**Background**

Survey offices, forest services and grid operators want aerial photographs of long strips of land without hiring a manned aircraft. They need an unmanned fixed-wing aircraft for surveillance, flown by an autopilot with radio control as back-up. Two people bring it in a van and fly it from a mown strip or a tarmac road. We expect to build 60 a year.

**Goals**

- Carry a 0.4 kg still camera looking straight down, with a clear view and a lens that stays clean. Its body is 112 x 64 x 38 mm, with a 1/4-20 UNC tripod socket. Other payloads weigh up to 0.8 kg.
- Stay up for 2 hours at about 50 km/h, and be ready to fly again within 10 minutes of landing.
- Stall at no more than 40 km/h with the largest payload.
- Take off and land on its own wheels.
- Bear 4 g in flight with the largest payload, and landings at three times its weight.

**Constraints**

- Span 3 m, length 2 m.
- Mass 3.5 kg with the 0.4 kg camera, before any fuel.
- Comes apart for the van into pieces no longer than 1.4 m. No electrical plug may have to be joined by hand at these joints.
- The drive must stop by itself if the signal from either the autopilot or the control radio fails.
- Red, green and white navigation lights, switched from the ground.
- Used in dry weather from 0 to 40 °C, often on wet grass.
- Works cost at most 6,000 euros without the camera, including tooling spread over the first two years.

**Design reasoning**

**Two hours aloft with a clean lens**

Weight sets the loads, so I add it up first. The pieces come to about 4.0 kg with the camera. Leads, hose and paint add 0.28 kg and fuel 0.415 kg, so take-off is at 4.7 kg before glue, which must still be weighed and added to the loads. The 0.8 kg payload with its trim weights makes 5.2 kg, or 51 N. I work the flight and landing loads at that mass: 204 N on the wing at 4 g, and 153 N on the wheels in a hard landing.

A propeller in the nose would blow exhaust and oil over the camera window. I put the engine behind the pod and the camera in the nose, 604 mm ahead of the wing. From its lens the nose wheel stays about 43° off the vertical. The tail then has to pass the propeller, so it hangs on two booms 980 mm apart. A stabilizer straight between the booms would lie in the slipstream, and the trim would change with the throttle. Two fins carry it 206 mm above the propeller disc instead. They lean inward by 20°, which shortens it to 746 mm.

Electric drive is the real alternative. With an assumed lift-to-drag ratio of 10 and half the shaft power lost at the propeller, cruise takes 51/10 x 13.9/0.5 = 142 W. Two hours need 284 Wh, or 1.4 kg of cells at 200 Wh/kg, plus motor and controller. A 15 cc two-stroke with silencer, ignition, its battery, tank and fuel weighs 1.2 kg and refills in minutes. Petrol wins. The 560 ml tank allows 207 g an hour. It sits 112 mm behind the leading edge, near the balance point, so that burning fuel hardly moves the trim.

The propeller is 279 mm across with 152 mm of pitch. At 11,000 rpm, with a thrust coefficient of 0.1, it gives 0.1 x 1.225 x 183² x 0.279⁴ = 25 N, half the weight. It takes roughly 0.55 N m of the engine's 1.1.

**A 3 m wing that goes in a van**

A one-piece wing won't go in the van, so it parts 575 mm each side of the centre. The area is 1.15 x 0.32 + 2 x 0.88 x 0.2825 = 0.865 m². At 40 km/h that asks for a lift coefficient of 0.78; at 1.0 it would stall near 35 km/h. The section is flat below, which makes the seat on the pod and the pylons simple.

Bought carbon tubes are the spars. At 4 g an outer panel lifts 59 N about 420 mm out, or 24.6 N m at the joint. The 17.9/17 mm tube has a section modulus of 105 mm³, so it sees 234 MPa. The 25/24 mm centre tube carries 65 N m beside the pod, 280 MPa if I ignore the wing's own weight and the skin. The outer tube slides 115 mm into two rings in the centre tube. A round tube can't hold the panel's angle, so an 8 mm pin 103 mm behind it does, and an M3 screw through the pin locks the panel.

The skins are glass cloth on both sides of 0.6 mm rigid foam, laid up wet on a solid former. Solid plywood skins would be simpler, but 1.7 m² of even 1 mm birch weighs about 1.2 kg. Laser-cut plywood ribs space themselves on a slotted rear web.

Each control surface has its own servo and a rod, 60 mm from pin to pin, between equal 18 mm levers. At 60 km/h the elevator, the largest, needs about 170 Pa x 0.037 m² x 0.05 m x 0.3 = 0.09 N m. The servo gives 0.25 N m continuously and 0.75 at stall.

**Landing on grass**

Separate sprung legs would need pivots and springs, so one bent strip is both legs and spring. I design for 85 N at each wheel, above the brief's 77. With the tyres slipping freely outward, a worse case than tyres that grip, the strip carries 85 x 204 = 17.3 N m at the edge of its mounting plate. Its 62 x 3 mm section sees 186 MPa, well within the 500 or so at which 7075-T6 aluminium yields. A 2 mm strip would sag 3.4 times as far. A solid 12 mm plywood plate takes the moment across the pod: 17,300/984 = 18 MPa at the section through its nut holes, against about 40 for birch plywood.

The nose fork slides 28 mm up an 8 mm strut against a 3.4 N/mm spring, which reaches 110 N at the stop. With 88 N of drag as well, the strut sees 335 MPa at its lower bush. A 6 mm strut would see about 780, so 8 mm of 7075-T6 it is. Standing, the nose wheel carries about 11 N, and steering it takes 11 x 0.8 x 14 mm = 0.12 N m from the same type of servo.

**An engine that shakes, and must stop**

The engine hangs on four rubber buffers behind a plywood firewall, with a loop of wire rope in case one tears. I expect the cylinder to swing up to 8 mm, so the cooling baffle stays 12 mm from the sides of its fins and silicone seals close the gap.

Ignition has its own battery and a relay. The relay stays closed only while autopilot and control receiver both send "run" pulses and the engine is under 12,000 rpm. There the propeller takes only 0.55 x (12/11)² = 0.65 N m, so at full throttle the engine would run past it and lose its spark on take-off. The autopilot therefore limits how far the servo opens the throttle, under radio control too. The limit is set on each aircraft before its first flight, at 11,000 rpm on the ground. Whether that stays under 12,000 in flight, where the propeller turns more easily, is to be tested. The flight battery feeds seven servos of 1 A each, every one with its own fuse, and the 5 V supply for the radios.

**Sixty a year**

There are 20 different nylon pieces. Moulds for them would be spread over only 120 aircraft, so the cost limit points to sintered PA12, with bores and slots finished where something must run true. The pod's frame is laser-cut birch plywood whose tabs and slots locate it without a jig. It is varnished against petrol and wet. The pod's shells are thin carbon sandwich laid up on tools; the hatch has glass, so that the aerials work through it.

The frame is bonded first, with the nose block and steering servo in it. Engine, throttle servo and ignition go in while the firewall's nuts are in the open; then deck and shells close it. Gear, cowl, tank and electronics follow. Leads run in clips along the floor, behind the wing spar and down the booms.

In the field the centre wing takes four M5 bolts, and the tail goes on as one piece, with a clamp and a lock screw for each boom. Connectors at the pod, the booms and the panels mate as the parts slide together. The hatch slides off its hooks after one screw, and under it lie camera, batteries and boards.

**Against the brief**

- Camera and clean lens: the propeller, exhaust and wheels are all behind it, and an 80 mm pane closes the belly under it. The cradle fits the body and its tripod socket. Whether the pane stays clean on wet grass is to be tested.
- 0.8 kg payload: carried, with work. Both batteries move to the shelf behind the autopilot, and 60 g of washers go under each fin. About the tank, that gives back 0.185 x 590 + 0.12 x 1,046 = 235 kg mm of the extra 0.4 x 716 = 286, so the balance ends about 10 mm further forward. The trim there must be worked out and flown. A camera under 0.4 kg needs ballast.
- 2 hours at 50 km/h: to be tested. The ignition battery lasts 1.5 Ah/0.5 A = 3 hours when warm and must be changed after each long flight. Cells of the same size with 1.1 Ah would last 2.2 hours, and less in the cold, so the engine could stop in the air. That the 1.5 Ah cells last two hours at 0 °C with a reserve is to be tested. The flight battery's 3.4 Ah allow 1.7 A, of which the 5 V supply takes at least 0.6; the servos' mean draw must be measured.
- Ready in 10 minutes: to be tested.
- Stall at 40 km/h: met by calculation, to be flown.
- Own wheels, on grass and tarmac: provided; the run on grass is to be tested.
- 4 g and three times the weight on landing: the bow, plate and strut hold on paper. The spars aren't shown to: their stresses must be set against the maker's bending strength for such thin walls. The light truss frames in the pod have the least margin, worst when one wheel lands first, and need a load test. So does the nylon fork, whose sleeve sees about 5,630/182 = 31 MPa where the strut ends. A landing with all 153 N on one wheel is not covered and stays open: the bow would see 336 MPa and the plate 32, but frames and axles must be worked out for it, and strengthened if they fail.
- Span 3 m and length 2 m: met, at 3,000 and 2,000 mm.
- Mass 3.5 kg: missed. It is about 4.3 kg before fuel and glue. I kept the strength and the petrol engine. No cheap change saves 0.8 kg, so I ask the buyer: is 4.3 kg plus glue acceptable?
- Pieces under 1.4 m: met; the pod is longest at 1.21 m. The tail is the bulkiest, a frame of 1.06 x 1.01 m.
- No plugs joined by hand: met.
- Drive stops on a lost signal: provided by the relay, to be tested before each first flight.
- Lights: met with four lamps, switched through the autopilot; their brightness is to be tested.
- 0 to 40 °C and wet grass: to be tested. Varnish and a drain in the belly serve it.
- 6,000 euros: not costed; parts, labour and a 120th of the tooling must be added up before release. Sintered nylon, laser-cut plywood and bought tubes serve it.

design.py (build123d, millimetres) builds the pieces and their assembly, and ends with product, the parts list, where each made piece names the folder of its shop programs. Its other words: bodies: what moves as one, the first standing still; joins: how the copies of a body hold; joints: a tree, each at 0 in the pose drawn; stops: copies that meet at the end of a range; loops: pins that close a linkage; rolls: how it runs on the floor; springs: their two ends; cables: drawn only; order: each copy with the way it comes from, and how far; show: about six seconds of the product at work; along: threaded on before the wire is fixed; yearly: how many are made in a year; spec: the ratings, loads, sizes and flows of such a product; drives: what moves each axis; tools: tool points with their payload; balances: it walks, flies, swims or balances. Part 1 of 4:

FILE: design.py
"""Twin-boom pusher UAV of 3 m span. x runs to the left wing tip, y aft from the centre wing's leading edge, z up from the floor."""

import functools
import math
from itertools import accumulate, pairwise

from build123d import *


BOND = 0.15  # glue line, and the play on each side in a printed socket
FIT = 0.1  # play on each side in a laser-cut hole or slot
PRINT_WALL = 0.8
THIN_PLY, RIB, PLY, THICK_PLY = 1, 1.5, 2, 3  # plywood
RIM = 3.5  # wood left round a lightening window
LOW = (Align.CENTER, Align.CENTER, Align.MIN)

# Wing. A section is a list of corners (y, z, radius), from the lower trailing edge round the nose to the upper one.
# A skin is a sandwich: glass cloth of 25 g/m2 in epoxy, laid at 45 deg, on both sides of rigid PET foam
FACING, CORE = 0.1, 0.6
SKIN = CORE + 2 * FACING
LAYERS = {"facing": (0, FACING), "skin": (FACING, CORE), "lining": (FACING + CORE, FACING)}  # depth and thickness
WING_Z = 440  # the flat underside
CHORD, TIP_CHORD, TRAILING_EDGE = 320, 245, 1.7
JOINT_X, PANEL_SPAN = 575, 880
WING_NOSE = [(40, 0, 340), (0, 5.5, 5), (0, 17, 8), (16, 30, 42), (65, 40.5, 220), (148, 40.5, 320)]  # flat-bottomed, 12.5 % thick
TIP_ROWS = [(0, 0, 0, 245, 1), (19, 0, 0, 245, 1), (43, 0, 22, 245, 0.65), (47, 20, 60, 245, 0.27), (44, 39, 74, 36, 0.09)]  # control points: out, up, cant, chord, share of the thickness
SPAR_Y, SPAR_Z, SPAR_D, SPAR_BORE = 135, 17, 25, 24
OUTER_SPAR_D, OUTER_SPAR_BORE, SPAR_LAP, SPAR_RING, SOCKET_BORE = 17.9, 17, 115, 8, 18
COMB_Y, COMB_LAP, COMB_TONGUE, COMB_TENON = 198, 15, 12, 8  # the rear web, which spaces and clocks the ribs; its half laps meet at COMB_LAP
SADDLE, SADDLE_POST = 1.2, 4  # the web of the ribs over the pod, and their thickness at the half lap
CENTRE_RIBS, BOOM_RIBS = (215, 395), 25
PANEL_RIBS = (150, 295, 430, 478, 635, 790)  # from the joint; the aileron lies between the first and the last
BAYS_END = 262  # of the ribs' lightening windows
BOLT_X, BOLTS, BOLT_REACH, SEAT = 62, ((65, 45), (240, 25)), 14, 1  # wing bolts M5: y and length, their reach below the wing, the seat washer
PIN_Y, PIN_Z, PIN_D, PIN_REACH, PIN_FLAT, PIN_LOCK = 238, 11, 8, 16, 3, 9  # incidence pin: its flat from the axis, its lock screw from the joint
LOCK_WASHER = (9, 3.2, 0.8)  # ISO 7093 M3
PLUG_Y, PLUG, BOOM_PLUG = 176, (18, 9, 10), (16, 8, 8)  # connectors that mate as the parts are put together: width, height, length of a half
LEAD_Y = 168  # the leads run behind the spar
PITOT_Y, MAST_D = 105, 6

# Booms and tail
BOOM_X, BOOM_DROP, BOOM_D, BOOM_BORE = 490, 16, 25, 24
BOOM_Y, BOOM_LENGTH, BOOM_NOSE, BOOM_PLUG_Z = 200, 970, 12, 2.5  # the boom's front end
PYLON_Y, PYLON_END, PYLON_SCREWS, PYLON_EAR, EAR = 138, 305, (156, 262), 18, 5
PINCH_Y, PINCH_Z, PINCH_WIDTH, PINCH_SLIT, PINCH_BAND = 298, -33, 13, (2.5, 36), (2.2, 14)  # slit: width, length; band: wall, length
TAIL_END, TAIL_CHORD, FIN_CHORD = 1250, 150, 218
FIN_LEAN, FIN_FOOT, FIN_SPAN, CORNER_R = 20, 16, 265, 22
TAIL_HALF = 9.5  # half the thickness of fin and stabilizer
TAIL_SPAR_Y, TAIL_SPAR_D, TAIL_SPAR_BORE = -38, 8, 7  # y from the hinge line
SPIGOT, ROOT_SOCKET, CORNER_SOCKET, SOCKET_D = 8, 32, 24, 11.5  # how far the fittings reach into a skin and along its spar
TAIL_LEAD_Y, TAIL_LEAD_D = -25, 8
STAB_RIB, STAB_SPAR = 205, 746
TRIM_Y, TRIM_SEAT = -42, 20  # the seat for trim weights under each fin: from the hinge line and from the boom's axis

# Control surfaces and their linkages
FLAP, FLAP_WEDGE, FLAP_GAP, END_GAP = 50, 6.5, 2.6, 1.5  # chord behind the hinge, half angle, hinge to nose, play at the ends
FLAP_EDGE, FLAP_SHOULDER = 1.2, 4.2  # trailing edge of the core; the nose bevel ends this far behind the hinge
FLAP_HOLES, FLAP_PITCH = ((22, 19), (15, 37)), 25  # lightening holes in the core: diameter and y of two staggered rows
HINGE_D, HINGE_LEG, HINGE_BLOCK = 3, 14, 8
AILERON_HINGES, ELEVATOR_HINGES, RUDDER_HINGES = (-275, -100, 100, 275), (-325, -100, 100, 325), (-100, 100)
ARM, LINK, THROTTLE_LINK, PEG_Y = 18, 60, 130, 13
ROD_D, ROD_THREAD, CLEVIS, CLEVIS_THREAD = 2.5, 11, 20, 7
CLEVIS_PIN, CLEVIS_HOLE = 1.5, 1.55  # every lever is drilled for the pin
SERVO_OFF, LUG_X, LUG_Y = 7, 19, 19  # case centre ahead of the output; lugs
TRAY_RIBS = (40, -8)  # the two ribs that carry a servo's tray, from the rod

# Pod. Rows: y, half width, height above and depth below the seam, fullness above and below (0 an ellipse, 1 nearly square).
# Its shells are a fuel-proof epoxy sandwich of 300 g/m2: carbon cloth of 40 g/m2 on both sides of rigid foam, which gives way to solid resin at rims and
# holes. The hatch covers the aerials, and has glass cloth in place of carbon. Each shell is drawn and listed as one layer of fabric
POD_WALL = 0.6
SEAM_Z, POD_DRAFT, OVER = 310, 3, 3  # the forms reach OVER past the rims
SKIRT, TUCK, SIDE_TUCK = 6, POD_WALL + 0.3, POD_WALL + 0.1  # hatch and sides lap down over the tub, which is drawn in: more under the sliding hatch than under the bonded sides
POD_ROWS = [
    (-750, 0, 0, 0, 0, 0.1),
    (-700, 68, 50, 62, 0.05, 0.2),
    (-600, 105, 88, 88, 0.1, 0.32),
    (-450, 120, 122, 93, 0.18, 0.42),
    (-250, 118, 152, 92, 0.38, 0.55),
    (-75, 110, 166, 89, 0.78, 0.65),
    (45, 108, 166, 87, 1, 0.7),
    (140, 105, 166, 86, 1, 0.72),  # under the wing it narrows toward the propeller
    (250, 89, 166, 83, 1, 0.8),
    (320, 68, 166, 58, 1, 0.66),
    (350, 58, 166, 45, 1, 0.6),
]
HATCH_END, FAIRING_END, POD_END, SEAM = -35, 39, 320, 0.3  # the hatch's run onto the wing is a fairing of its own
HATCH_SCREW_Y, HATCH_SLIDE, LAND = -52, 5, 7  # the hatch slides forward off its hooks; hatch and sides each lie on the arch by LAND
COWL_ROWS = [(320, 106, 144, 1), (370, 102, 142, 0.88), (420, 93, 138, 0.68)]  # y, half width, height above the seam, fullness
COWL_FOOT, COWL_CUT, COWL_SCREWS = 76, 128, ((92, 28), (0, 103))  # its rim at the front and at the rear; pitch and middle of its screws

# Frame of the pod and what it carries, z from the seam, which is the floor's top
FRAME_X, FRAME, DECK, FLOOR_NOSE, FIREWALL, RAIL, TAB = 55, PLY, RIB, -732, THICK_PLY, 7, 12
DIAGONAL, DIAGONALS, TOP_CHORD, FLANGE = 5, 4, 4, 7  # the side frames' truss: a diagonal's width, their number in a bay, and the floor's strip on the top chord
STIFFENER = (128, 5)  # on edge along the long diagonals under the front wing bolts and the uprights under the rear ones
HALF_LAP, FIREWALL_TABS = -40, (4, 72)
POSTS, POST, POST_FOOT = {"front": 100, "rear": 205}, 7, 20  # they back the side shells, between tabs of the floor and the deck
HOOPS, HOOK, TONGUE_Y = {"front": -505, "second": -380, "third": -235, "rear": -85}, 4, -716
CAMERA_Y, CAMERA, LENS_D, WINDOW_D = -604, (112, 64, 38), 52, 80
PAD, PAD_X, CRADLE, TRIPOD_Z = (16, 56, 5), 44, 1, 18
PACK_Y, PACK = -683, (19, 68, 37)  # the two packs lie across the nose
TANK_Y, TANK, TANK_R, TANK_STRAPS, STRAP = 112, (70, 150, 60), 10, (-37, 37), (16, 0.8)
BEARER_PITCH, BEARER, SHELF_WINDOW = 110, (116, 10), 40  # two bearers cross under the tank; the rails of its shelf reach in under its flat
BOARD_Y, BOARD, BOARD_R, BOARD_HOLES, SPACER = -250, (84, 72, 1.2), 3, (76, 64), 5
SOCKETS = {  # on the board
    "flight": (24, -28), "ignition": (-30, -29), "spark": (-20, -29), "speed": (-7.5, -29), "autopilot": (0, 30), "receiver": (-25, 30), "left": (26, 19),
    "right": (-25, 19), "steering": (6.5, 19), "throttle": (-4, 19),
}
GPS_Y, MODEM_Y, RECEIVER_Y, AUTOPILOT_Y, IGNITION_AT = -525, -455, -325, -160, (-30, 252)
GPS, MODEM, RECEIVER, AUTOPILOT, IGNITION = (30, 30, 12), (28, 52, 11), (18, 40, 10), (38, 55, 15), (36, 52, 22)
SWITCH_Y, SWITCH_PITCH, SWITCH_Z, SWITCH_D, SWITCH_RIM = POSTS["front"], 30, 50, 20, 4
FILLER_AT, VENT_AT = (5, 95), (22, -32)  # the filler (y, z) in the right side, well above the fuel; the vent (x, z) in the firewall
FITTING_D, FITTING_REACH, DRAIN_Y = 8, 18, -26
NIPPLES = {"feed": (5, -3), "fill": (-5, -3), "vent": (0, 6)}  # x and z in the tank's stopper
CLIP_LEFT, CLIP_X, CLIP = 68, 45, (14, 22, 1.2)  # clips for the leads

# Landing gear
WHEEL_D, WHEEL_WIDE, AXLE_Y = 114, 31, 225
AXLE_D, AXLE_LENGTH, AXLE_THREAD, AXLE_HEAD = 7, 33.5, 11, 10
COLLAR, STUB, STUB_PLAIN, CLIP_GROOVE, AXLE_TIP = (12, 3), (6, 13), 2.5, (5, 0.75), 2.5  # main axle: hexagon, M6 stub, groove of its E-clip
BOW, BOW_Z, BOW_HALF, BOW_R, BOW_ROOT, BOW_TIP = 3, 224, 242, 145, 62, 24
BOW_WAIST, BOW_WINDOW = 36, (56, 24)  # between its screws, where the gear plate takes the moment
GEAR_PLATE, GEAR_BOLTS, GEAR_TENON, GEAR_DRAFT = (116, 52, 12), (72, 22), 15, 30  # the plate lies in a flat pad of the belly
STRUT_Y, STRUT_D, JOURNAL_D, STRUT_FOOT, STRUT_TOP, JOURNAL = -340, 8, 7.95, 112, 282, 54
NOSE_WHEEL_D, NOSE_WHEEL_WIDE, TRAIL, FORK_LEG = 75, 25, 14, 4
STROKE, SLEEVE_D, SLEEVE_TOP = 28, 13, 170  # the fork slides up the strut against a spring
SPRING_WIRE, SPRING_D, SPRING_COILS, SPRING_PRELOAD, SPRING_SEAT = 1.6, 13, 13, 4, 1.6  # 3.4 N/mm: 14 N at rest, 110 N at the stop
TILLER_Z, TILLER_HUB, TILLER_SEAT, LUG, BLOCK_SCREWS, BLOCK_PLATE = 262, (241, 273), 6.2, 10, (32, 38), 5
BLOCK_WEB, BUSH_SEAT = 60, 10.1  # the steering former is solid behind the nose block, where the wheel's drag bends it; the bore for the bushes
CROSS_PIN, FORK_PIN_Z, TILLER_SCREW_Z = 2.5, 142, 254

# Engine and propeller
CRANK_Z, BUFFER, BUFFER_PITCH, MOUNT, ENGINE_PITCH = 347, 15, 56, 2.5, 28
BORE_Y, PLUG_TOP, FIN_D, CARB_Y, CARB_Z, THROTTLE_X, DRIVE_FACE = 24, 94, 45, 62, -31, 34, 95
PROP_D, PROP_PITCH, PROP_HUB = 279, 152, 12  # 11 x 6 inch
FIN_Z, FIN_PITCH, FIN_COUNT, FIN = 42, 4, 9, 1.4  # the cylinder's fins, from the crankshaft
BAFFLE_Y, BAFFLE, BAFFLE_BEND, FIN_GAP, CAP_NOTCH = 342, 0.3, 0.5, 12, 32  # the engine swings on its buffers, so metal stays FIN_GAP from the fins
SEAL, SEAL_FOOT, SEAL_BEND, SEAL_PRESS, RIVET_D = 1.5, 8, 2, 0.3, 2  # silicone seals close that gap
SENSOR, SENSOR_Y, SENSOR_Z, SENSOR_PITCH = (16, 17, 3), 79, -16, 10  # the speed sensor, under the engine's nose
TETHER = (6, -25)  # its holes, from the crankshaft

# Worked out from the sizes above
BOOM_Z = WING_Z - BOOM_DROP
TAIL_HINGE = TAIL_END - FLAP
WEB_Y = -FLAP_GAP - RIB  # front of the web that carries the hinges
lean = math.radians(FIN_LEAN)
STAB_HALF = BOOM_X - (FIN_FOOT + FIN_SPAN) * math.sin(lean) - CORNER_R * math.cos(lean)
STAB_Z = BOOM_Z + (FIN_FOOT + FIN_SPAN) * math.cos(lean) + CORNER_R * (1 - math.sin(lean))
AILERON_X, AILERON_SPAN = (PANEL_RIBS[0] + PANEL_RIBS[-1]) / 2, PANEL_RIBS[-1] - PANEL_RIBS[0] - RIB
AILERON_Y = CHORD - FLAP * math.cos(math.radians(FLAP_WEDGE))
AILERON_Z = TRAILING_EDGE / 2 + FLAP * math.sin(math.radians(FLAP_WEDGE))
DECK_TOP, FIREWALL_Y = WING_Z - SEAM_Z, POD_END - FIREWALL
FORMERS = {"nose": (CAMERA_Y - 44, RIB), "steering": (STRUT_Y - 19, 4), "middle": (HATCH_END, RIB), "gear": (AXLE_Y + GEAR_PLATE[1] / 2 + PLY, PLY)}  # rear face, thickness
FRAME_NOSE, BEARERS = FORMERS["nose"][0] - 6, (TANK_Y - BEARER_PITCH / 2, TANK_Y + BEARER_PITCH / 2)
CLIP_ROWS = (FORMERS["steering"][0] - 2, HATCH_END - 4, TANK_Y)
ENGINE_Y = POD_END + BUFFER + MOUNT
INSIDE, UNDER_SKIN = POD_WALL + BOND, SKIN + BOND
GEAR_Z, CRANK = BOW_Z + POD_WALL, CRANK_Z - SEAM_Z
PITOT_X = -CENTRE_RIBS[0] - RIB / 2 - 7
FIN_RIBS, STAB_RIBS = [FIN_SPAN / 2 - x for x in TRAY_RIBS], (*TRAY_RIBS, STAB_RIB, -STAB_RIB)
BOOM_END, BOOM_FACE, BOOM_LOCK_Y = BOOM_Y + BOOM_LENGTH - TAIL_HINGE, BOOM_Y - BOOM_NOSE, BOOM_Y - BOOM_NOSE / 2
FLAP_SPANS = {"Aileron": AILERON_SPAN - 2 * END_GAP, "Elevator": round(2 * (STAB_HALF - END_GAP)), "Rudder": FIN_SPAN - 2 * END_GAP}
FLAP_HINGES = {"Aileron": AILERON_HINGES, "Elevator": ELEVATOR_HINGES, "Rudder": RUDDER_HINGES}
FORK_TOP, SPRING_TOP = STRUT_FOOT - STROKE, TILLER_HUB[0] - 1 - LUG - SPRING_SEAT


# ---------------------------------------------------------------- sections and outer bodies


def bezier(points, t):
    """A point of the curve that has these five control points."""
    return [sum(math.comb(4, k) * t**k * (1 - t) ** (4 - k) * v for k, v in enumerate(values)) for values in zip(*points)]


def wing_top(y):
    """The height of the straight rear part of the upper skin."""
    return TRAILING_EDGE + (CHORD - y) * (WING_NOSE[-1][1] - TRAILING_EDGE) / (CHORD - WING_NOSE[-1][0])


def wing_corners(x=0, end=CHORD):
    """The wing's section x outboard of the joint: it shrinks toward the straight trailing edge."""
    k = 1 - (1 - TIP_CHORD / CHORD) * x / PANEL_SPAN
    nose = [(CHORD - (CHORD - y) * k, z * k + TRAILING_EDGE * (1 - k) * (i > 1), r) for i, (y, z, r) in enumerate(WING_NOSE)]
    return [(end, 0, 0), *nose, (end, wing_top(end), 0)]


def wedge(y):
    """Half the thickness of a control surface, y behind its hinge."""
    return FLAP_EDGE / 2 + (FLAP - y) * math.tan(math.radians(FLAP_WEDGE))


def tail_corners(chord=TAIL_CHORD, end=0):
    """The symmetric section of fin and stabilizer, y from the hinge line, as far back as end."""
    nose, shoulder = FLAP - chord, FLAP - (TAIL_HALF - wedge(FLAP)) / math.tan(math.radians(FLAP_WEDGE))
    upper = [(nose, 5.2, 5), (nose + 20, TAIL_HALF, 60), (shoulder, TAIL_HALF, 200), (end, wedge(end), 0)]
    return [(y, -z, r) for y, z, r in upper[::-1]] + upper


def fin_chord(x):
    return FIN_CHORD - (FIN_CHORD - TAIL_CHORD) * x / FIN_SPAN


def inset_corners(corners, inset):
    points = [Vector(y, z) for y, z, _ in corners]
    inward = [Vector((b - a).Y, (a - b).X).normalized() for a, b in pairwise([points[-1], *points, points[0]])]
    points = [p + (m + n) * (inset / (1 + m.dot(n))) for p, (m, n) in zip(points, pairwise(inward))]
    return [(p.X, p.Y, radius - inset) for p, (_, _, radius) in zip(points, corners)]


def foil(corners, inset=0):
    """A section with its corners rounded, inset all round."""
    corners = inset_corners(corners, inset)
    with BuildSketch() as sketch:
        Polygon(*[(y, z) for y, z, _ in corners[::-1]], align=None)
        for y, z, radius in corners[1:-1]:
            fillet(sketch.vertices().sort_by_distance((y, z))[0], radius)
    return sketch.sketch


def wrapped(root, tip, x0, x1, layer):
    """A layer of the skin between two sections, open at both ends and along the trailing edge."""
    depth, thick = LAYERS[layer]
    root, tip = inset_corners(root, depth), inset_corners(tip, depth)
    with BuildPart() as skin:
        ConvexPolyhedron([(x, y, z) for x, corners in ((x0, root), (x1, tip)) for y, z, _ in corners], align=None)
        for a, b in zip(root[1:-1], tip[1:-1]):
            middle = Vector(x0 + x1, a[0] + b[0], a[1] + b[1]) / 2
            fillet(min(skin.edges(), key=lambda e: (e.center() - middle).length), a[2])
        ends = skin.faces().sort_by(Axis.X)
        offset(amount=-thick, openings=[ends[0], ends[-1], skin.faces().sort_by(Axis.Y)[-1]], kind=Kind.INTERSECTION)
    return skin.part


def pod_row(y):
    """The pod's sizes at y, on curves through the rows that never overshoot them; over the root of the distance from the nose, which rounds it."""
    knots, u = [math.sqrt(r[0] - POD_ROWS[0][0]) for r in POD_ROWS], math.sqrt(y - POD_ROWS[0][0])
    rates = [[(q - p) / (v - w) for p, q in zip(a[1:], b[1:])] for (a, b), (w, v) in zip(pairwise(POD_ROWS), pairwise(knots))]
    slopes = [rates[0], *([2 * p * q / (p + q) if p * q > 0 else 0 for p, q in zip(a, b)] for a, b in pairwise(rates)), rates[-1]]
    k = min(sum(u >= knot for knot in knots), len(knots) - 1) - 1
    h = knots[k + 1] - knots[k]
    t = (u - knots[k]) / h
    return [(1 + 2 * t) * (1 - t) ** 2 * a + t * (1 - t) ** 2 * h * p + t * t * (3 - 2 * t) * b + t * t * (t - 1) * h * q for a, b, p, q in zip(POD_ROWS[k][1:], POD_ROWS[k + 1][1:], slopes[k], slopes[k + 1])]


def quarter(half, high, full, side=1, over=0):
    """Control points (x, z) of a section from over past the seam to the crown (side 1) or keel (-1)."""
    a, c, lean_in, high = 0.41 + 0.59 * full, 0.775 + 0.225 * full, math.tan(math.radians(POD_DRAFT)), high + over
    return [(u * (half - lean_in * (v * high - over)), side * (v * high - over)) for u, v in ((1, 0), (1, a), (c, c), (a, 1), (0, 1))]


def pod_quarter(y, side, wall=0):
    """That quarter of the pod at y, wall inside its skin."""
    if side < 0:
        wall += TUCK + (SIDE_TUCK - TUCK) * min(1, max(0, (y - HATCH_END) / 50))
    row, ahead = pod_row(y - wall), pod_row(y - wall + 0.01)
    half, up, down = (v - wall * (math.hypot(1, s := (w - v) / 0.01) - s) for v, w in zip(row[:3], ahead))
    return quarter(half, up, row[3]) if side > 0 else quarter(half, down, row[4], -1, OVER)


def pod_point(y, side, wall=0, x=None, z=None):
    """The point (x, z) of that quarter which has the given x or z."""
    points, low, high = pod_quarter(y, side, wall), 0, 1
    for _ in range(30):
        t = (low + high) / 2
        at = bezier(points, t)
        low, high = (t, high) if (at[0] > x if z is None else side * at[1] < side * z) else (low, t)
    return at


def pod_face(y, z, hand=1):
    """A plane that touches the pod's left (1) or right (-1) side above the seam, its z pointing out."""
    at = lambda y, z: Vector(hand * pod_point(y, 1, z=z)[0], y, z)
    along, up = at(y + hand, z) - at(y - hand, z), at(y, z + 1) - at(y, z - 1)
    return Plane(at(y, z), x_dir=along, z_dir=along.cross(up))


def arched(points, skirt=0):
    """A closed outline: a quarter and its mirror image, with a straight skirt below them."""
    a, b = Edge.make_bezier(*points), Edge.make_bezier(*[(-x, z) for x, z in points[::-1]])
    x = points[0][0] + skirt * math.tan(math.radians(POD_DRAFT))
    return Wire([a, b, *[Edge.make_line(p, q) for p, q in pairwise([b @ 1, *([(-x, -skirt), (x, -skirt)] if skirt else []), a @ 0])]])


def pod_section(y, side, wall=0, skirt=SKIRT + OVER):
    return arched(pod_quarter(y, side, wall), skirt * (side > 0))


def pod_stations(y0, y1, count):
    """Stations that close up toward the nose."""
    u0, u1 = (math.sqrt(y - POD_ROWS[0][0]) for y in (y0, y1))
    return [POD_ROWS[0][0] + (u0 + (u1 - u0) * k / count) ** 2 for k in range(count + 1)]


@functools.cache
def pod_body(side, wall=0, y0=POD_ROWS[0][0] + 0.3, y1=POD_END, skirt=SKIRT + OVER):
    """The pod above (1) or below (-1) its seam, or the room inside a wall; it runs on a little behind y1."""
    stations = [*pod_stations(y0, y1 - 135, 4 + round((y1 - y0) / 30)), *range(y1 - 110, y1 - 84, 25), *range(y1 - 70, y1 + 21, 15)]
    back = wall + TUCK * (side < 0)
    return Solid.make_loft([Plane.XZ.offset(-y - back) * pod_section(y + back, side, wall, skirt) for y in stations])


@functools.cache
def cowl_body(wall=0):
    return Solid.make_loft([Plane.XZ.offset(-y) * arched(quarter(half - wall, high - wall, full)) for y, half, high, full in COWL_ROWS])


def tip_body(first=0, last=1, wall=0):
    """The wing tip along a stretch of its curve, or the room inside it."""
    line = Wire([e for e in foil(wing_corners(PANEL_SPAN)).wire().order_edges() if e.center().X < CHORD - 0.01])
    way = 1 if (line @ 0).Y < (line @ 1).Y else -1
    points = [line @ (0.5 + 0.5 * math.copysign(abs(k / 20) ** 1.5, k * way)) for k in range(-20, 21)]
    thick, rings = max(p.Y for p in points), []
    for station in range(25):
        out, up, cant, chord, share = bezier(TIP_ROWS, first + (last - first) * station / 24)
        solid_edge, edge = 8 * wall * chord / TIP_CHORD / share, 0 if wall else (1 - share) * TRAILING_EDGE
        long, high = (chord - solid_edge - (10 - 8.5 * share) * wall) / TIP_CHORD, share - 2.3 * wall / thick
        ring = [Vector(0, (p.X - CHORD) * long, wall + p.Y * high + edge * (max(k - 20, 0) / 20) ** 2) for k, p in enumerate(points)]
        rings.append(Pos(out, CHORD - solid_edge, up) * Rot(0, -cant, 0) * Wire([Edge.make_spline(ring, parameters=list(range(len(ring)))), Edge.make_line(ring[-1], ring[0])]))
    return Solid.make_loft(rings)


def slab(x=(-999, 999), y=(-999, 999), z=(-999, 999), mode=Mode.ADD):
    """A box between limits."""
    with Locations((min(x), min(y), min(z))):
        return Box(*(max(v) - min(v) for v in (x, y, z)), align=Align.MIN, mode=mode)


def band(x=(-999, 999), y=(-999, 999), r=0, mode=Mode.ADD):
    """A rectangle between limits, with round corners."""
    with Locations((sum(x) / 2, sum(y) / 2)):
        size = [max(v) - min(v) for v in (x, y)]
        return RectangleRounded(*size, r, mode=mode) if r else Rectangle(*size, mode=mode)


def grid(pitch, centre=(0, 0)):
    return [(centre[0] + i * pitch[0] / 2, centre[1] + k * pitch[1] / 2) for k in (-1, 1) for i in (1, -1)]


def rod(d, start, end, mode=Mode.ADD):
    """A cylinder from one point to another."""
    way = Vector(end) - Vector(start)
    with Locations(Plane(start, z_dir=way).location):
        return Cylinder(d / 2, way.length, align=LOW, mode=mode)


def holes(d, places):
    with Locations(*places):
        Circle(d / 2, mode=Mode.SUBTRACT)


def turned(outline, axis=Axis.Z):
    """A solid of revolution from (radius, length) points, about Z or Y."""
    with BuildPart() as body:
        with BuildSketch(Plane.XZ if axis == Axis.Z else Plane.XY):
            Polygon(*outline, align=None)
        revolve(axis=axis)
    return body.part


def softened(sketch, r=2):
    """Lightening windows with their corners rounded where the sides are long enough; slivers are left as wood."""
    faces = []
    for face in sketch.faces():
        corners = []
        for vertex in face.vertices():
            sides = [(e.length, e.tangent_at(t) * (1 - 2 * t)) for e in face.edges() for t in (0, 1) if (e @ t - Vector(vertex)).length < 1e-4]
            angle = math.radians(sides[0][1].get_angle(sides[-1][1]))
            if 0.1 < angle < 2.9 and min(sides[0][0], sides[-1][0]) > 2.05 * r / math.tan(angle / 2):
                corners.append(vertex)
        if face.area > 120:
            faces.append(face.fillet_2d(r, corners) if corners else face)
    return faces


# ---------------------------------------------------------------- wing


def servo_window(x, y, hand, face):
    """The opening over a servo, in the lower (-1) or upper (1) skin."""
    slab(
        [x + (side - math.copysign(4, side)) * hand for side in TRAY_RIBS], (y - LINK - SERVO_OFF - 23, y - LINK - SERVO_OFF + 23),
        (3 * face, 12 * face) if y == 0 else (-1, SKIN + 2), Mode.SUBTRACT,
    )


BOLT_HOLES = (10.8, 9.5)  # in the skin: below, for the seat washers, and above, for the wing bolts' heads


def make_centre_skin(layer="skin", bored=True):
    with BuildPart() as skin:
        add(wrapped(wing_corners(), wing_corners(), -JOINT_X, JOINT_X, layer))
        with BuildSketch():  # the underside
            with Locations((PITOT_X, PITOT_Y)):
                Circle(MAST_D / 2 + 0.2)
            for hand in (1, -1):
                with Locations((hand * BOLT_X, LEAD_Y)):
                    Rectangle(PLUG[1] + 0.6, PLUG[0] + 0.6)
                with Locations((hand * BOOM_X, LEAD_Y)):
                    Circle(4.5)
                with Locations(*[(hand * BOOM_X + x, y) for x in (-PYLON_EAR, PYLON_EAR) for y in PYLON_SCREWS]):
                    Circle(4)  # bosses, heads and washers pass the skin, so that no screw clamps it
                with Locations((hand * (JOINT_X - PIN_LOCK), PIN_Y)):
                    Circle(LOCK_WASHER[0] / 2 + 0.5)
        extrude(amount=SKIN + 1, both=True, mode=Mode.SUBTRACT)
        for x, y in [(hand * BOLT_X, y) for hand in (1, -1) for y, _ in BOLTS] * bored:
            rod(BOLT_HOLES[0], (x, y, -1), (x, y, SKIN + 1), Mode.SUBTRACT)
            rod(BOLT_HOLES[1], (x, y, 0), (x, y, 50), Mode.SUBTRACT)
    return skin.part


def make_panel_skin(hand, layer):
    with BuildPart() as skin:
        add(wrapped(wing_corners(), wing_corners(PANEL_SPAN), 0, PANEL_SPAN, layer))
        slab((AILERON_X - AILERON_SPAN / 2, AILERON_X + AILERON_SPAN / 2), (AILERON_Y, CHORD + 1), mode=Mode.SUBTRACT)
        servo_window(AILERON_X, AILERON_Y, -1, -1)
        if hand < 0:
            mirror(about=Plane.YZ, mode=Mode.REPLACE)
    return skin.part


def make_left_panel_skin(layer="skin"):
    return make_panel_skin(1, layer)


def make_right_panel_skin(layer="skin"):
    return make_panel_skin(-1, layer)


def wing_bays(spar):
    """A rib's lightening windows, from y to y: ahead of the spar, between spar and rear web."""
    post, web = spar / 2 + RIM, THIN_PLY / 2 + RIM
    return [(0, SPAR_Y - post), (SPAR_Y + post, COMB_Y - web), (COMB_Y + web, BAYS_END)]


def comb_slot(tenon=0):
    """A rib's slot for the rear web: open to the top, or closed round a tenon of that height, with room for glue behind it."""
    heights = (COMB_LAP - tenon / 2 - FIT, COMB_LAP + tenon / 2 + FIT) if tenon else (COMB_LAP, 99)
    band((COMB_Y - THIN_PLY / 2 - FIT, COMB_Y + THIN_PLY / 2 + (0.4 if tenon else FIT)), heights, mode=Mode.SUBTRACT)


def rib_sketch(x, spar, bays, end=CHORD - 14, tenon=0):
    """A wing rib x outboard of the joint, with its spar hole, its slot and its windows."""
    corners = wing_corners(x, end)
    with BuildSketch() as windows:
        for front, rear in bays:
            band((max(front, corners[2][0] + 14), rear))
        add(foil(wing_corners(x, BAYS_END + 10), UNDER_SKIN + RIM), mode=Mode.INTERSECT)
    with BuildSketch() as rib:
        add(foil(corners, UNDER_SKIN))
        holes(spar + 2 * FIT, [(SPAR_Y, SPAR_Z)])
        comb_slot(tenon)
        add(softened(windows.sketch), mode=Mode.SUBTRACT)
    return rib.sketch


def make_centre_rib():
    with BuildPart() as rib:
        extrude(rib_sketch(0, SPAR_D, wing_bays(SPAR_D)), RIB, dir=(0, 0, 1))
    return rib.part


def pin_hole(play):
    """The room for the incidence pin, with its flat below."""
    with BuildSketch() as hole:
        Circle(PIN_D / 2 + play)
        band(y=(-PIN_D, -PIN_FLAT - play / 3), mode=Mode.SUBTRACT)
    return hole.sketch


def make_end_rib(x, spar):
    """The ribs that face each other at a wing joint carry its plug and its incidence pin."""
    with BuildPart() as rib:
        with BuildSketch():
            add(rib_sketch(x, spar, wing_bays(spar)[:1], tenon=COMB_TENON))
            band((COMB_Y + 6, PIN_Y - 11), (6, 17), 5, Mode.SUBTRACT)
            add(Pos(PIN_Y, PIN_Z) * pin_hole(BOND), mode=Mode.SUBTRACT)
            with Locations((PLUG_Y, SPAR_Z)):
                Rectangle(PLUG[0] + 2 * FIT, PLUG[1] + 2 * FIT, mode=Mode.SUBTRACT)
        extrude(amount=PLY)
    return rib.part


def make_joint_rib():
    return make_end_rib(0, SPAR_D)


def make_root_rib():
    return make_end_rib(PLY, OUTER_SPAR_D)


def make_panel_rib(k):
    """Rib k of an outer panel; those ahead of the aileron end at its web, and those beside the servo keep wood for its tray."""
    x, (front, middle, rear) = (*PANEL_RIBS, PANEL_SPAN - RIB / 2)[k], wing_bays(OUTER_SPAR_D)
    short, servo = PANEL_RIBS[0] < x < PANEL_RIBS[-1], AILERON_X - x in TRAY_RIBS
    bays = [front, (middle[0], 183), (224, 256)] if servo else [front, middle, (rear[0], 256)]
    end, tenon = AILERON_Y + WEB_Y + UNDER_SKIN if short else CHORD - 14, COMB_TENON * (k == len(PANEL_RIBS))
    with BuildPart() as rib:
        extrude(rib_sketch(x + RIB / 2, OUTER_SPAR_D, bays, end, tenon), RIB, dir=(0, 0, 1))
    return rib.part


def comb_top(x):
    """How high the rear web may be, x outboard of the joint."""
    strip = foil(wing_corners(x), UNDER_SKIN) & Pos(COMB_Y, 0) * Rectangle(THIN_PLY, 99, mode=Mode.PRIVATE)
    return min(v.Y for v in strip.vertices() if v.Y > COMB_LAP)


def comb_cuts(stations, laps, tops):
    """Windows in each bay of a rear web, and from below a slot of each (x, width)."""
    for (a, b), high in zip(pairwise(stations), tops):
        count = round((b - a) / 50)
        for k in range(count if b - a > 60 else 0):
            band((a + 4 + (b - a - 4) * k / count, a + (b - a - 4) * (k + 1) / count), (UNDER_SKIN + RIM, high - RIM), 6, Mode.SUBTRACT)
    for x, wide in laps:
        band((x - wide / 2 - FIT, x + wide / 2 + FIT), (-1, COMB_LAP), mode=Mode.SUBTRACT)


def make_centre_comb():
    """The centre wing's rear web: half-lapped with the inner ribs, then a tongue through the boom ribs and a tenon in the joint rib."""
    shoulder, top, ribs = BOOM_X - BOOM_RIBS - PLY / 2, comb_top(0), [(BOLT_X, SADDLE_POST), *[(x, RIB) for x in CENTRE_RIBS]]
    ribs = sorted((hand * x, wide) for x, wide in ribs for hand in (1, -1))
    with BuildPart() as comb:
        with BuildSketch():
            band((-shoulder, shoulder), (UNDER_SKIN, top))
            for half, high in ((JOINT_X - PLY, COMB_TONGUE), (JOINT_X - BOND, COMB_TENON)):
                band((-half, half), (COMB_LAP - high / 2, COMB_LAP + high / 2))
            comb_cuts([-shoulder, *[x for x, _ in ribs], shoulder], ribs, [top] * (len(ribs) + 1))
        extrude(amount=THIN_PLY)
    return comb.part


def make_panel_comb():
    """An outer panel's rear web; it bridges the servo's tray."""
    stations = [PLY, *PANEL_RIBS, PANEL_SPAN - RIB]
    tops = [comb_top(x) for x in stations]
    with BuildPart() as comb:
        with BuildSketch():
            Polygon((stations[0], UNDER_SKIN), (stations[-1], UNDER_SKIN), *list(zip(stations, tops))[::-1], align=None)
            band((BOND, PANEL_SPAN - BOND), (COMB_LAP - COMB_TENON / 2, COMB_LAP + COMB_TENON / 2))
            comb_cuts(stations, [(x, RIB) for x in PANEL_RIBS], tops[1:])
            band([AILERON_X - x for x in TRAY_RIBS], (-1, COMB_LAP), mode=Mode.SUBTRACT)
        extrude(amount=THIN_PLY)
    return comb.part


def make_spar_socket():
    """Bonded into each end of the centre spar: two rings that bear the outer spar, and three stays that guide it to the inner one."""
    r, bore = SPAR_BORE / 2 - BOND, SOCKET_BORE / 2
    with BuildPart() as socket:
        with BuildSketch():
            with PolarLocations(0, 3):
                band((bore + 0.5, r - 0.05), (-PRINT_WALL / 2, PRINT_WALL / 2))
        extrude(amount=SPAR_LAP)
        for z in (0, SPAR_LAP - SPAR_RING):
            add(turned([(bore + 0.6, z), (r, z), (r, z + SPAR_RING - 0.5), (r - 0.5, z + SPAR_RING), (bore, z + SPAR_RING), (bore, z + 0.6)]))
    return socket.part


def make_saddle_rib():
    """Over the pod: a web with a glue flange, a sleeve on the spar, a tower for each wing bolt and a collar for the pod's connector."""
    outline = wing_corners(0, BAYS_END)
    with BuildPart() as rib:
        with BuildSketch():
            add(foil(outline, UNDER_SKIN))
            add(foil(outline, UNDER_SKIN + PRINT_WALL), mode=Mode.SUBTRACT)
        extrude(amount=5, both=True)
        with BuildSketch(Plane.XZ):  # the flange is widest about the spar
            for side in (1, -1):
                edge = [(-1, 2), (BOLTS[0][0] - 5, 2), (SPAR_Y - 30, 5), (SPAR_Y + 30, 5), (COMB_Y + 10, 2), (CHORD, 2), (CHORD, 6), (-1, 6)]
                Polygon(*[(y, side * x) for y, x in edge[::side]], align=None)
        extrude(amount=-50, mode=Mode.SUBTRACT)
        with BuildPart():
            for y, length in BOLTS:
                rod(8.4, (y, 0, 0), (y, 50, 0))
                rod(11, (y, length - BOLT_REACH - 2.5, 0), (y, 50, 0))
            rod(SPAR_D + 2.3, (SPAR_Y, SPAR_Z, -4), (SPAR_Y, SPAR_Z, 4))
            slab((LEAD_Y - PLUG[0] / 2 - 1.2, LEAD_Y + PLUG[0] / 2 + 1.2), (0, 7), (-PLUG[1] / 2 - 1.2, PLUG[1] / 2 + 1.2))
            slab((COMB_Y - 5, COMB_Y + 5), z=(-SADDLE_POST / 2, SADDLE_POST / 2))
            extrude(foil(outline, UNDER_SKIN), 8, both=True, mode=Mode.INTERSECT)
        with BuildSketch():
            add(rib_sketch(0, SPAR_D, [(0, BOLTS[0][0] - 9)], BAYS_END))
            band((LEAD_Y - PLUG[0] / 2, LEAD_Y + PLUG[0] / 2), (5, 24), 4, Mode.SUBTRACT)
            holes(22, [((BOLTS[0][0] + SPAR_Y) / 2 - 4, 20)])
        extrude(amount=SADDLE / 2, both=True)
        lap = (COMB_Y - THIN_PLY / 2 - BOND, COMB_Y + THIN_PLY / 2 + BOND)
        slab(lap, (COMB_LAP, 99), mode=Mode.SUBTRACT)
        for side in (1, -1):
            slab(lap, z=(side * SADDLE_POST / 2, side * 9), mode=Mode.SUBTRACT)
        slab((LEAD_Y - PLUG[0] / 2 - BOND, LEAD_Y + PLUG[0] / 2 + BOND), (0, PLUG[2]), (-PLUG[1] / 2 - BOND, PLUG[1] / 2 + BOND), Mode.SUBTRACT)
        for y, length in BOLTS:
            rod(11, (y, -1, 0), (y, SEAT, 0), Mode.SUBTRACT)
            rod(5.4, (y, -1, 0), (y, 50, 0), Mode.SUBTRACT)
            rod(9, (y, length - BOLT_REACH, 0), (y, 50, 0), Mode.SUBTRACT)
        rod(SPAR_D + 2 * BOND, (SPAR_Y, SPAR_Z, -9), (SPAR_Y, SPAR_Z, 9), Mode.SUBTRACT)
    return rib.part


def make_boom_rib():
    """On each side of a boom plate; it hands the tail's moment to the spar and the skin."""
    front, rear = SPAR_Y - SPAR_D / 2 - 7, PYLON_SCREWS[1] + 10
    with BuildPart() as rib:
        with BuildSketch():
            add(foil(wing_corners(0, rear), UNDER_SKIN))
            band((-1, front), mode=Mode.SUBTRACT)
            holes(SPAR_D + 2 * FIT, [(SPAR_Y, SPAR_Z)])
            band((LEAD_Y - 9, PLUG_Y + 8), (11, 23), 5, Mode.SUBTRACT)
            comb_slot(COMB_TONGUE)
        extrude(amount=PLY, dir=(0, 0, 1))
    return rib.part


def make_boom_plate():
    half, (front, rear) = BOOM_RIBS - PLY / 2, PYLON_SCREWS
    with BuildPart() as plate:
        with BuildSketch():
            band((-half, half), (front - 8, rear + 8))
            holes(4.5, [(x, y) for x in (-PYLON_EAR, PYLON_EAR) for y in PYLON_SCREWS])
            band((-half + 5, half - 5), (front + 7, rear - 8), 5, Mode.SUBTRACT)
        extrude(amount=THICK_PLY)
    return plate.part


def make_pin_socket():
    """Behind the joint rib, about the incidence pin. The lock screw's head seats on a washer under it, and the screw goes right through the pin."""
    half = PIN_LOCK - PLY
    with BuildPart() as socket:
        slab((-half, half), (-5.5, 5.5), (SKIN - PIN_Z, 5.5))
        extrude(Plane.YZ * pin_hole(BOND), half, both=True, mode=Mode.SUBTRACT)
        rod(3.6, (0, 0, -PIN_Z), (0, 0, PIN_Z), Mode.SUBTRACT)
    return socket.part


PIN_FLANGE, PIN_LEAD = (12, 1.5), 1.5


def make_incidence_pin():
    """Its flange lies behind the root rib. The flat, toward +x, clocks the M3 cross hole for the lock screw."""
    r, end = PIN_D / 2, PLY + PIN_REACH
    with BuildPart() as pin:
        add(turned([
            (0, -PIN_FLANGE[1]), (PIN_FLANGE[0] / 2, -PIN_FLANGE[1]), (PIN_FLANGE[0] / 2, 0), (r, 0), (r, end - PIN_LEAD), (r - PIN_LEAD, end), (0, end),
        ]))
        slab(x=(PIN_FLAT, PIN_D), mode=Mode.SUBTRACT)
        rod(3, (-PIN_D, 0, PLY + PIN_LOCK), (PIN_D, 0, PLY + PIN_LOCK), Mode.SUBTRACT)
    return pin.part


LAMP_AT = (11, 170, 3)  # under the tip


def make_tip(hand):
    x, y, z = LAMP_AT
    with BuildPart() as tip:
        add(tip_body())
        add(tip_body(0.011, 0.84, PRINT_WALL), mode=Mode.SUBTRACT)
        rod(OUTER_SPAR_D + 3, (0.5, SPAR_Y, SPAR_Z), (6, SPAR_Y, SPAR_Z))
        rod(OUTER_SPAR_D + 2 * BOND, (-1, SPAR_Y, SPAR_Z), (7, SPAR_Y, SPAR_Z), Mode.SUBTRACT)
        with BuildSketch(Plane.YZ):  # ways for the lead and the loose powder
            add(foil(wing_corners(PANEL_SPAN, 285), RIM))
            band((SPAR_Y - 11, SPAR_Y + 11), mode=Mode.SUBTRACT)
        extrude(amount=2, both=True, mode=Mode.SUBTRACT)
        rod(9, (x, y, 0.7), (x, y, z + 1.5))
        rod(6.2, (x, y, -2), (x, y, z), Mode.SUBTRACT)
        rod(4, (x, y, 0), (x, y, z + 2), Mode.SUBTRACT)
        if hand < 0:
            mirror(about=Plane.YZ, mode=Mode.REPLACE)
    return tip.part


def make_left_tip():
    return make_tip(1)


def make_right_tip():
    return make_tip(-1)


# ---------------------------------------------------------------- booms and tail


LOCK_PAD = 2.5  # from the boom to the head of its lock screw


def make_pylon():
    """Under the wing: a socket for the boom with the connector at its bottom and the lock screw beside it; its mouth is slit and drawn shut by a screw."""
    r, (front, rear), (wide, high, long) = BOOM_D / 2 + BOND, PYLON_SCREWS, BOOM_PLUG
    axis, plug_z, wall_y = Pos(0, 0, -BOOM_DROP), BOOM_PLUG_Z - BOOM_DROP, BOOM_FACE - 2
    with BuildPart() as pylon:
        with BuildPart(mode=Mode.PRIVATE) as shell:
            with BuildSketch():
                with BuildLine():
                    nose = ThreePointArc((4, PYLON_Y), (10.5, PYLON_Y + 14), (r + 1, PYLON_Y + 38))
                    mouth = PYLON_END - PINCH_BAND[1]
                    Polyline(nose @ 1, (r + 1, mouth - 3), (r + PINCH_BAND[0], mouth), (r + PINCH_BAND[0], PYLON_END), (0, PYLON_END), (0, PYLON_Y), nose @ 0)
                make_face()
            revolve(axis=Axis.Y)
        add(axis * shell.part)
        with BuildSketch():
            band((-3.5, 3.5), (front, rear))
            band((-6.5, 6.5), (front - 4, LEAD_Y + 9), 4)
        extrude(amount=-EAR - 2)
        with BuildSketch():
            with Locations((0, front), (0, rear)):
                Ellipse(PYLON_EAR + 2, 6)
                SlotCenterToCenter(2 * PYLON_EAR, 9)
        extrude(amount=-EAR)
        for y in PYLON_SCREWS:
            slab((-10, 10), (y - 4, y + 4), (-12, -EAR))
        for x, y in [(x, y) for x in (-PYLON_EAR, PYLON_EAR) for y in PYLON_SCREWS]:
            rod(7, (x, y, 0), (x, y, SKIN))
            rod(3.4, (x, y, -EAR), (x, y, SKIN), Mode.SUBTRACT)
        with BuildSketch(Plane.YZ):
            band((PINCH_Y - 6, PINCH_Y + 6), (PINCH_Z - 4, -BOOM_DROP - 8), 3)
        extrude(amount=PINCH_WIDTH / 2, both=True)
        for hand in (1, -1):
            rod(7.4, (hand * PINCH_WIDTH / 2, PINCH_Y, PINCH_Z), (hand * BOOM_D, PINCH_Y, PINCH_Z), Mode.SUBTRACT)
        rod(3.4, (-BOOM_D, PINCH_Y, PINCH_Z), (BOOM_D, PINCH_Y, PINCH_Z), Mode.SUBTRACT)
        rod(8, (0, BOOM_LOCK_Y, -BOOM_DROP), (0, BOOM_LOCK_Y, -BOOM_DROP - BOOM_D / 2 - LOCK_PAD))
        rod(3.4, (0, BOOM_LOCK_Y, -BOOM_DROP), (0, BOOM_LOCK_Y, -50), Mode.SUBTRACT)
        add(axis * turned([(0, PYLON_Y + 2), (3.5, PYLON_Y + 2), (9.4, PYLON_Y + 14), (r - 0.3, PYLON_Y + 34), (r - 0.3, wall_y), (0, wall_y)], Axis.Y), mode=Mode.SUBTRACT)
        add(axis * turned([(0, BOOM_FACE), (r, BOOM_FACE), (r, PYLON_END - 0.8), (r + 0.8, PYLON_END), (0, PYLON_END)], Axis.Y), mode=Mode.SUBTRACT)
        slab((-wide / 2 - BOND, wide / 2 + BOND), (BOOM_FACE - long, BOOM_FACE), (plug_z - high / 2 - BOND, plug_z + high / 2 + BOND), Mode.SUBTRACT)
        with BuildSketch():  # for the leads
            with Locations((0, LEAD_Y + 1)):
                SlotOverall(12, 9.4, rotation=90)
        extrude(amount=-BOOM_DROP, mode=Mode.SUBTRACT)
        slab((-PINCH_SLIT[0] / 2, PINCH_SLIT[0] / 2), (PYLON_END - PINCH_SLIT[1], PYLON_END), (-50, -BOOM_DROP), Mode.SUBTRACT)
    return pylon.part


def make_boom_end():
    """Bonded into the boom's front end; it carries the connector and the insert of the lock screw."""
    r, inner, (wide, high, _), y = BOOM_D / 2, BOOM_BORE / 2 - BOND, BOOM_PLUG, -BOOM_NOSE / 2
    with BuildPart() as end:
        add(turned([
            (0, -BOOM_NOSE), (r - 1, -BOOM_NOSE), (r, 1 - BOOM_NOSE), (r, 0), (inner, 0), (inner, 12), (inner - PRINT_WALL, 12), (inner - PRINT_WALL, -1),
            (r - 1, -2), (r - 1, 2 - BOOM_NOSE), (0, 2 - BOOM_NOSE),
        ], Axis.Y))
        rod(7.5, (0, y, 1 - r), (0, y, 5 - r))
        rod(4, (0, y, -r), (0, y, 5 - r), Mode.SUBTRACT)
        slab((-wide / 2 - BOND, wide / 2 + BOND), z=(BOOM_PLUG_Z - high / 2 - BOND, BOOM_PLUG_Z + high / 2 + BOND), mode=Mode.SUBTRACT)
    return end.part


SPAR_POST = (TAIL_SPAR_Y - 1, TAIL_SPAR_Y + 1), (1.5 - TAIL_HALF, TAIL_HALF - 1.5)


def spigot(chord, socket):
    """The hollow plug that reaches into a tail skin, along x, with a socket of that depth for the spar."""
    with BuildPart() as plug:
        with BuildSketch(Plane.YZ):
            add(foil(tail_corners(chord, WEB_Y), UNDER_SKIN))
            add(foil(tail_corners(chord, WEB_Y), UNDER_SKIN + PRINT_WALL), mode=Mode.SUBTRACT)
            band(*SPAR_POST)
        extrude(amount=SPIGOT)
        rod(SOCKET_D, (0, TAIL_SPAR_Y, 0), (socket, TAIL_SPAR_Y, 0))
        with BuildSketch(Plane.XZ.offset(-TAIL_SPAR_Y)):  # gussets
            Polygon((SPIGOT, SPAR_POST[1][0]), (socket, 0.5 - SOCKET_D / 2), (socket, SOCKET_D / 2 - 0.5), (SPIGOT, SPAR_POST[1][1]), align=None)
        extrude(amount=1, both=True)
        rod(TAIL_SPAR_D + 2 * BOND, (0, TAIL_SPAR_Y, 0), (socket, TAIL_SPAR_Y, 0), Mode.SUBTRACT)
    return plug.part


def make_fin_root():
    """A sleeve on the boom's end that runs out in a cone with the tail light, and the saddle on which the fin stands (x up the fin)."""
    r, front, chord = BOOM_D / 2 + BOND, FLAP - FIN_CHORD - 6, fin_chord(SPIGOT)
    with BuildPart() as root:
        add(turned([(0, front), (r + PRINT_WALL, front), (r + PRINT_WALL, BOOM_END + 14), (4.5, FLAP - 9), (0, FLAP - 9)], Axis.Y))
        extrude(Plane.YZ * foil(tail_corners(FIN_CHORD)), FIN_FOOT, dir=(1, 0, 0))
        extrude(Plane.YZ * foil(tail_corners(chord, WEB_Y), UNDER_SKIN + PRINT_WALL), FIN_FOOT, dir=(1, 0, 0), mode=Mode.SUBTRACT)
        slab((r - 3, FIN_FOOT), (TAIL_SPAR_Y - SOCKET_D / 2, TAIL_SPAR_Y + SOCKET_D / 2), SPAR_POST[1])
        rod(9, (-TRIM_SEAT, TRIM_Y, 0), (0, TRIM_Y, 0))
        rod(5, (-TRIM_SEAT, TRIM_Y, 0), (0, TRIM_Y, 0), Mode.SUBTRACT)
        add(
            turned([(0, front), (r, front), (r, BOOM_END), (r - 0.2, BOOM_END), (r - 0.2, BOOM_END + 14), (3.8, FLAP - 11), (2, FLAP - 11), (2, FLAP), (0, FLAP)], Axis.Y),
            mode=Mode.SUBTRACT,
        )
        with BuildSketch():  # between two collars the sleeve is open below
            band((-BOOM_D, 0), (front + 14, TRIM_Y - 12), 6)
        extrude(amount=BOOM_D, both=True, mode=Mode.SUBTRACT)
        add(Pos(FIN_FOOT, 0, 0) * spigot(chord, ROOT_SOCKET))
    return root.part


def make_corner():
    """Joins fin and stabilizer; both its ends are alike, so it serves either side."""
    turn = 90 - FIN_LEAN
    at = lambda sketch, angle=0: (Rot(0, angle, 0) * Pos(0, 0, CORNER_R) * Plane.YZ.location * sketch).face()
    ends = [Pos(0, 0, CORNER_R) * Rot(0, 180, 0), Rot(0, turn, 0) * Pos(0, 0, CORNER_R)]
    plug = spigot(TAIL_CHORD, CORNER_SOCKET)
    with BuildPart() as corner:
        revolve(at(foil(tail_corners(end=FLAP))), Axis.Y, turn)
        revolve(at(foil(tail_corners(end=FLAP - 8), PRINT_WALL + 0.05), 4), Axis.Y, turn - 8, mode=Mode.SUBTRACT)
        revolve(at(foil(tail_corners(end=WEB_Y), UNDER_SKIN + PRINT_WALL)), Axis.Y, turn, mode=Mode.SUBTRACT)
        for end in ends:
            add(end * plug)
    return corner.part

def make_fin_skin(hand, layer):
    with BuildPart() as skin:
        add(wrapped(tail_corners(FIN_CHORD), tail_corners(), 0, FIN_SPAN, layer))
        servo_window(FIN_SPAN / 2, 0, -1, hand)
    return skin.part


def make_left_fin_skin(layer="skin"):
    return make_fin_skin(1, layer)


def make_right_fin_skin(layer="skin"):
    return make_fin_skin(-1, layer)


def make_stabilizer_skin(layer="skin"):
    with BuildPart() as skin:
        add(wrapped(tail_corners(), tail_corners(), -STAB_HALF, STAB_HALF, layer))
        servo_window(0, 0, 1, -1)
    return skin.part


def make_tail_rib(chord):
    with BuildPart() as rib:
        with BuildSketch():
            add(foil(tail_corners(chord, WEB_Y + UNDER_SKIN), UNDER_SKIN))
            holes(TAIL_SPAR_D + 2 * FIT, [(TAIL_SPAR_Y, 0)])
            holes(TAIL_LEAD_D, [(TAIL_LEAD_Y, 0)])
            if chord > TAIL_CHORD:
                band((FLAP - chord + 16, -LINK - SERVO_OFF - 20), (-4, 4), 3, Mode.SUBTRACT)
        extrude(amount=RIB)
    return rib.part


def make_stabilizer_rib():
    return make_tail_rib(TAIL_CHORD)


def make_lower_fin_rib():
    return make_tail_rib(fin_chord(FIN_RIBS[0] + RIB))


def make_upper_fin_rib():
    return make_tail_rib(fin_chord(FIN_RIBS[1] + RIB))


def make_web(span, heights, hinges):
    """Closes a skin ahead of its control surface and carries the hinges."""
    with BuildPart() as web:
        with BuildSketch():
            band((-span / 2, span / 2), heights)
            holes(HINGE_D + 2 * FIT, [(x, 0) for x in hinges])
        extrude(amount=RIB)
    return web.part


TAIL_WEB = (UNDER_SKIN - wedge(-FLAP_GAP), wedge(-FLAP_GAP) - UNDER_SKIN)


def make_aileron_web():
    return make_web(AILERON_SPAN, (UNDER_SKIN - AILERON_Z, wing_top(AILERON_Y - FLAP_GAP) - UNDER_SKIN - AILERON_Z), AILERON_HINGES)


def make_elevator_web():
    return make_web(2 * (STAB_HALF - BOND), TAIL_WEB, ELEVATOR_HINGES)


def make_rudder_web():
    return make_web(FIN_SPAN - 2 * BOND, TAIL_WEB, RUDDER_HINGES)


def make_hinge_block(heights, bored):
    """Ahead of a web, bonded to it and to both skins; the whole leg of a hinge is potted in it. heights gives the room at each y."""
    front = -FLAP_GAP - HINGE_LEG
    with BuildPart() as block:
        with BuildSketch():
            Polygon((front, heights(front)[0]), (WEB_Y, heights(WEB_Y)[0]), (WEB_Y, heights(WEB_Y)[1]), (front, heights(front)[1]), align=None)
        extrude(amount=HINGE_BLOCK)
        if bored:
            rod(HINGE_D + FIT, (front, 0, HINGE_BLOCK / 2), (WEB_Y, 0, HINGE_BLOCK / 2), Mode.SUBTRACT)
    return block.part


def make_wing_hinge_block(bored=True):
    return make_hinge_block(lambda y: (UNDER_SKIN - AILERON_Z, wing_top(AILERON_Y + y) - UNDER_SKIN - AILERON_Z), bored)


def make_tail_hinge_block(bored=True):
    return make_hinge_block(lambda y: (UNDER_SKIN - wedge(y), wedge(y) - UNDER_SKIN), bored)


# ---------------------------------------------------------------- control surfaces and linkages: x along the hinge, y aft, the horn toward -z

FLAP_SECTION = [
    (FLAP_GAP, -3.4), (FLAP_SHOULDER, -wedge(FLAP_SHOULDER)), (FLAP, -wedge(FLAP)), (FLAP, wedge(FLAP)), (FLAP_SHOULDER, wedge(FLAP_SHOULDER)), (FLAP_GAP, 3.4),
]
PEG_D, PEG_TOP, PEG_HOLE, HINGE_HOLE = 3, 1.5, 7.6, HINGE_LEG + 0.5


def flap_holes(kind):
    """Where a core is lightened, as (x, y, diameter): all along, but for the horn and the hinges."""
    (large, front), (small, rear) = FLAP_HOLES
    count = int((FLAP_SPANS[kind] - large) / 2 - 3) // FLAP_PITCH
    first = [(k * FLAP_PITCH, front, large) for k in range(-count, count + 1) if k * FLAP_PITCH not in (0, *FLAP_HINGES[kind])]
    return first + [((k + 0.5) * FLAP_PITCH, rear, small) for k in range(-count, count)]


def make_flap(kind):
    """The foam core of a control surface."""
    with BuildPart() as flap:
        with BuildSketch(Plane.YZ):
            Polygon(*FLAP_SECTION, align=None)
        extrude(amount=FLAP_SPANS[kind] / 2, both=True)
        with BuildSketch():
            for x, y, d in flap_holes(kind):
                with Locations((x, y)):
                    Circle(d / 2)
        extrude(amount=FLAP, both=True, mode=Mode.SUBTRACT)
        for x in FLAP_HINGES[kind]:
            with Locations(Plane((x, FLAP_GAP, 0), z_dir=(0, -1, 0)).location):
                drilled(HINGE_D + FIT, HINGE_HOLE)
        with Locations(Plane((0, PEG_Y, -wedge(PEG_Y) - 1), z_dir=(0, 0, -1)).location):
            drilled(PEG_D + FIT, PEG_HOLE)
    return flap.part


FLAP_FACES = [Rot(0, turn, 0) * Pos(0, FLAP_SHOULDER, wedge(FLAP_SHOULDER)) * Rot(-FLAP_WEDGE, 0, 0) for turn in (0, 180)]


def make_flap_facing(kind):
    """Glass cloth on each side of a core, from its shoulder to its trailing edge; the horn's peg passes the hole."""
    slope = math.cos(math.radians(FLAP_WEDGE))
    with BuildPart() as facing:
        with BuildSketch():
            band((-FLAP_SPANS[kind] / 2, FLAP_SPANS[kind] / 2), (0, (FLAP - FLAP_SHOULDER) / slope))
            holes(PEG_D + 0.4, [(0, (PEG_Y - FLAP_SHOULDER) / slope)])
        extrude(amount=FACING)
    return facing.part


def drilled(d, depth):
    """A blind hole down z that ends in the drill's point."""
    add(turned([(0, 0), (0, -depth - 0.3 * d), (d / 2, -depth), (d / 2, 0)]), mode=Mode.SUBTRACT)


def make_aileron():
    return make_flap("Aileron")


def make_elevator():
    return make_flap("Elevator")


def make_rudder():
    return make_flap("Rudder")


def lever(root):
    """A blade from a hub of that radius to the clevis pin, ARM below the axis."""
    with BuildSketch(Plane.YZ) as blade:
        Circle(root)
        Polygon((-root, 0), (-2.5, -ARM), (2.5, -ARM), (root, 0), align=None)
        with Locations((0, -ARM)):
            Circle(2.5)
            Circle(CLEVIS_HOLE / 2, mode=Mode.SUBTRACT)
    return blade.sketch


def make_horn():
    front, rear = 5.5, 24
    face = lambda y, proud=0: (y, -wedge(y) - FACING - BOND / 3 - proud)
    with BuildPart() as horn:
        with BuildSketch(Plane.YZ):
            Polygon(face(front), face(front, 1.2), face(rear, 1.2), face(rear), align=None)
        extrude(amount=6, both=True)
        with BuildSketch(Plane.YZ):
            Polygon(face(front, 1), (-2.2, 1.2 - ARM), (1.4, -2 - ARM), face(rear - 5, 1), align=None)
            with Locations((0, -ARM)):
                Circle(2.5)
                Circle(CLEVIS_HOLE / 2, mode=Mode.SUBTRACT)
        extrude(amount=1, both=True)
        rod(PEG_D, (0, *face(PEG_Y, 0.6)), (0, PEG_Y, PEG_TOP))
    return horn.part


def make_servo_tray():
    """About the servo's middle: a floor, two rails with a boss for each lug, and the flanges that are bonded to the ribs."""
    end, start = [x - math.copysign(RIB / 2 + FIT, x) for x in TRAY_RIBS]
    room, half, top = 15.3, 17.3, 6
    with BuildPart() as tray:
        slab((start, end), (-half, half), (-3, top))
        slab((start + PRINT_WALL, end - PRINT_WALL), z=(-9, 1), mode=Mode.SUBTRACT)
        slab((start + PRINT_WALL, end - PRINT_WALL), (-room, room), (-9, top - PRINT_WALL), Mode.SUBTRACT)
        for d, x in ((20, 5), (16, 28)):
            rod(d, (x, 0, 0), (x, 0, top), Mode.SUBTRACT)
        for y in (-LUG_Y, LUG_Y):
            rod(5.6, (LUG_X, y, 1), (LUG_X, y, top))
            rod(1.8, (LUG_X, y, 0), (LUG_X, y, top), Mode.SUBTRACT)
    return tray.part


ROD_GAP = CLEVIS - CLEVIS_THREAD  # from a clevis pin to the rod's end


def make_push_rod(link=LINK):
    with BuildPart() as wire:
        rod(ROD_D, (0, ROD_GAP, 0), (0, link - ROD_GAP, 0))
        chamfer(wire.edges().filter_by(GeomType.CIRCLE), 0.3)
    return wire.part


def make_throttle_rod():
    return make_push_rod(THROTTLE_LINK)


# ---------------------------------------------------------------- shells of the pod, z from the seam

WINDOW_Z = round(pod_point(CAMERA_Y - WINDOW_D / 6, -1, x=WINDOW_D / 2)[1] + 4)
SWITCH_PLANE = pod_face(SWITCH_Y, SWITCH_Z).offset(FIT)
SWITCH_PLACES = [SWITCH_PLANE.location * Pos(x, 0, 0) for x in (-SWITCH_PITCH / 2, SWITCH_PITCH / 2)]
FILLER_PLANE, SWITCH_PANEL = pod_face(*FILLER_AT, -1).offset(FIT), FIT + INSIDE + RIB  # a side shell with a plate behind it
COWL_HOLES = grid(*COWL_SCREWS)
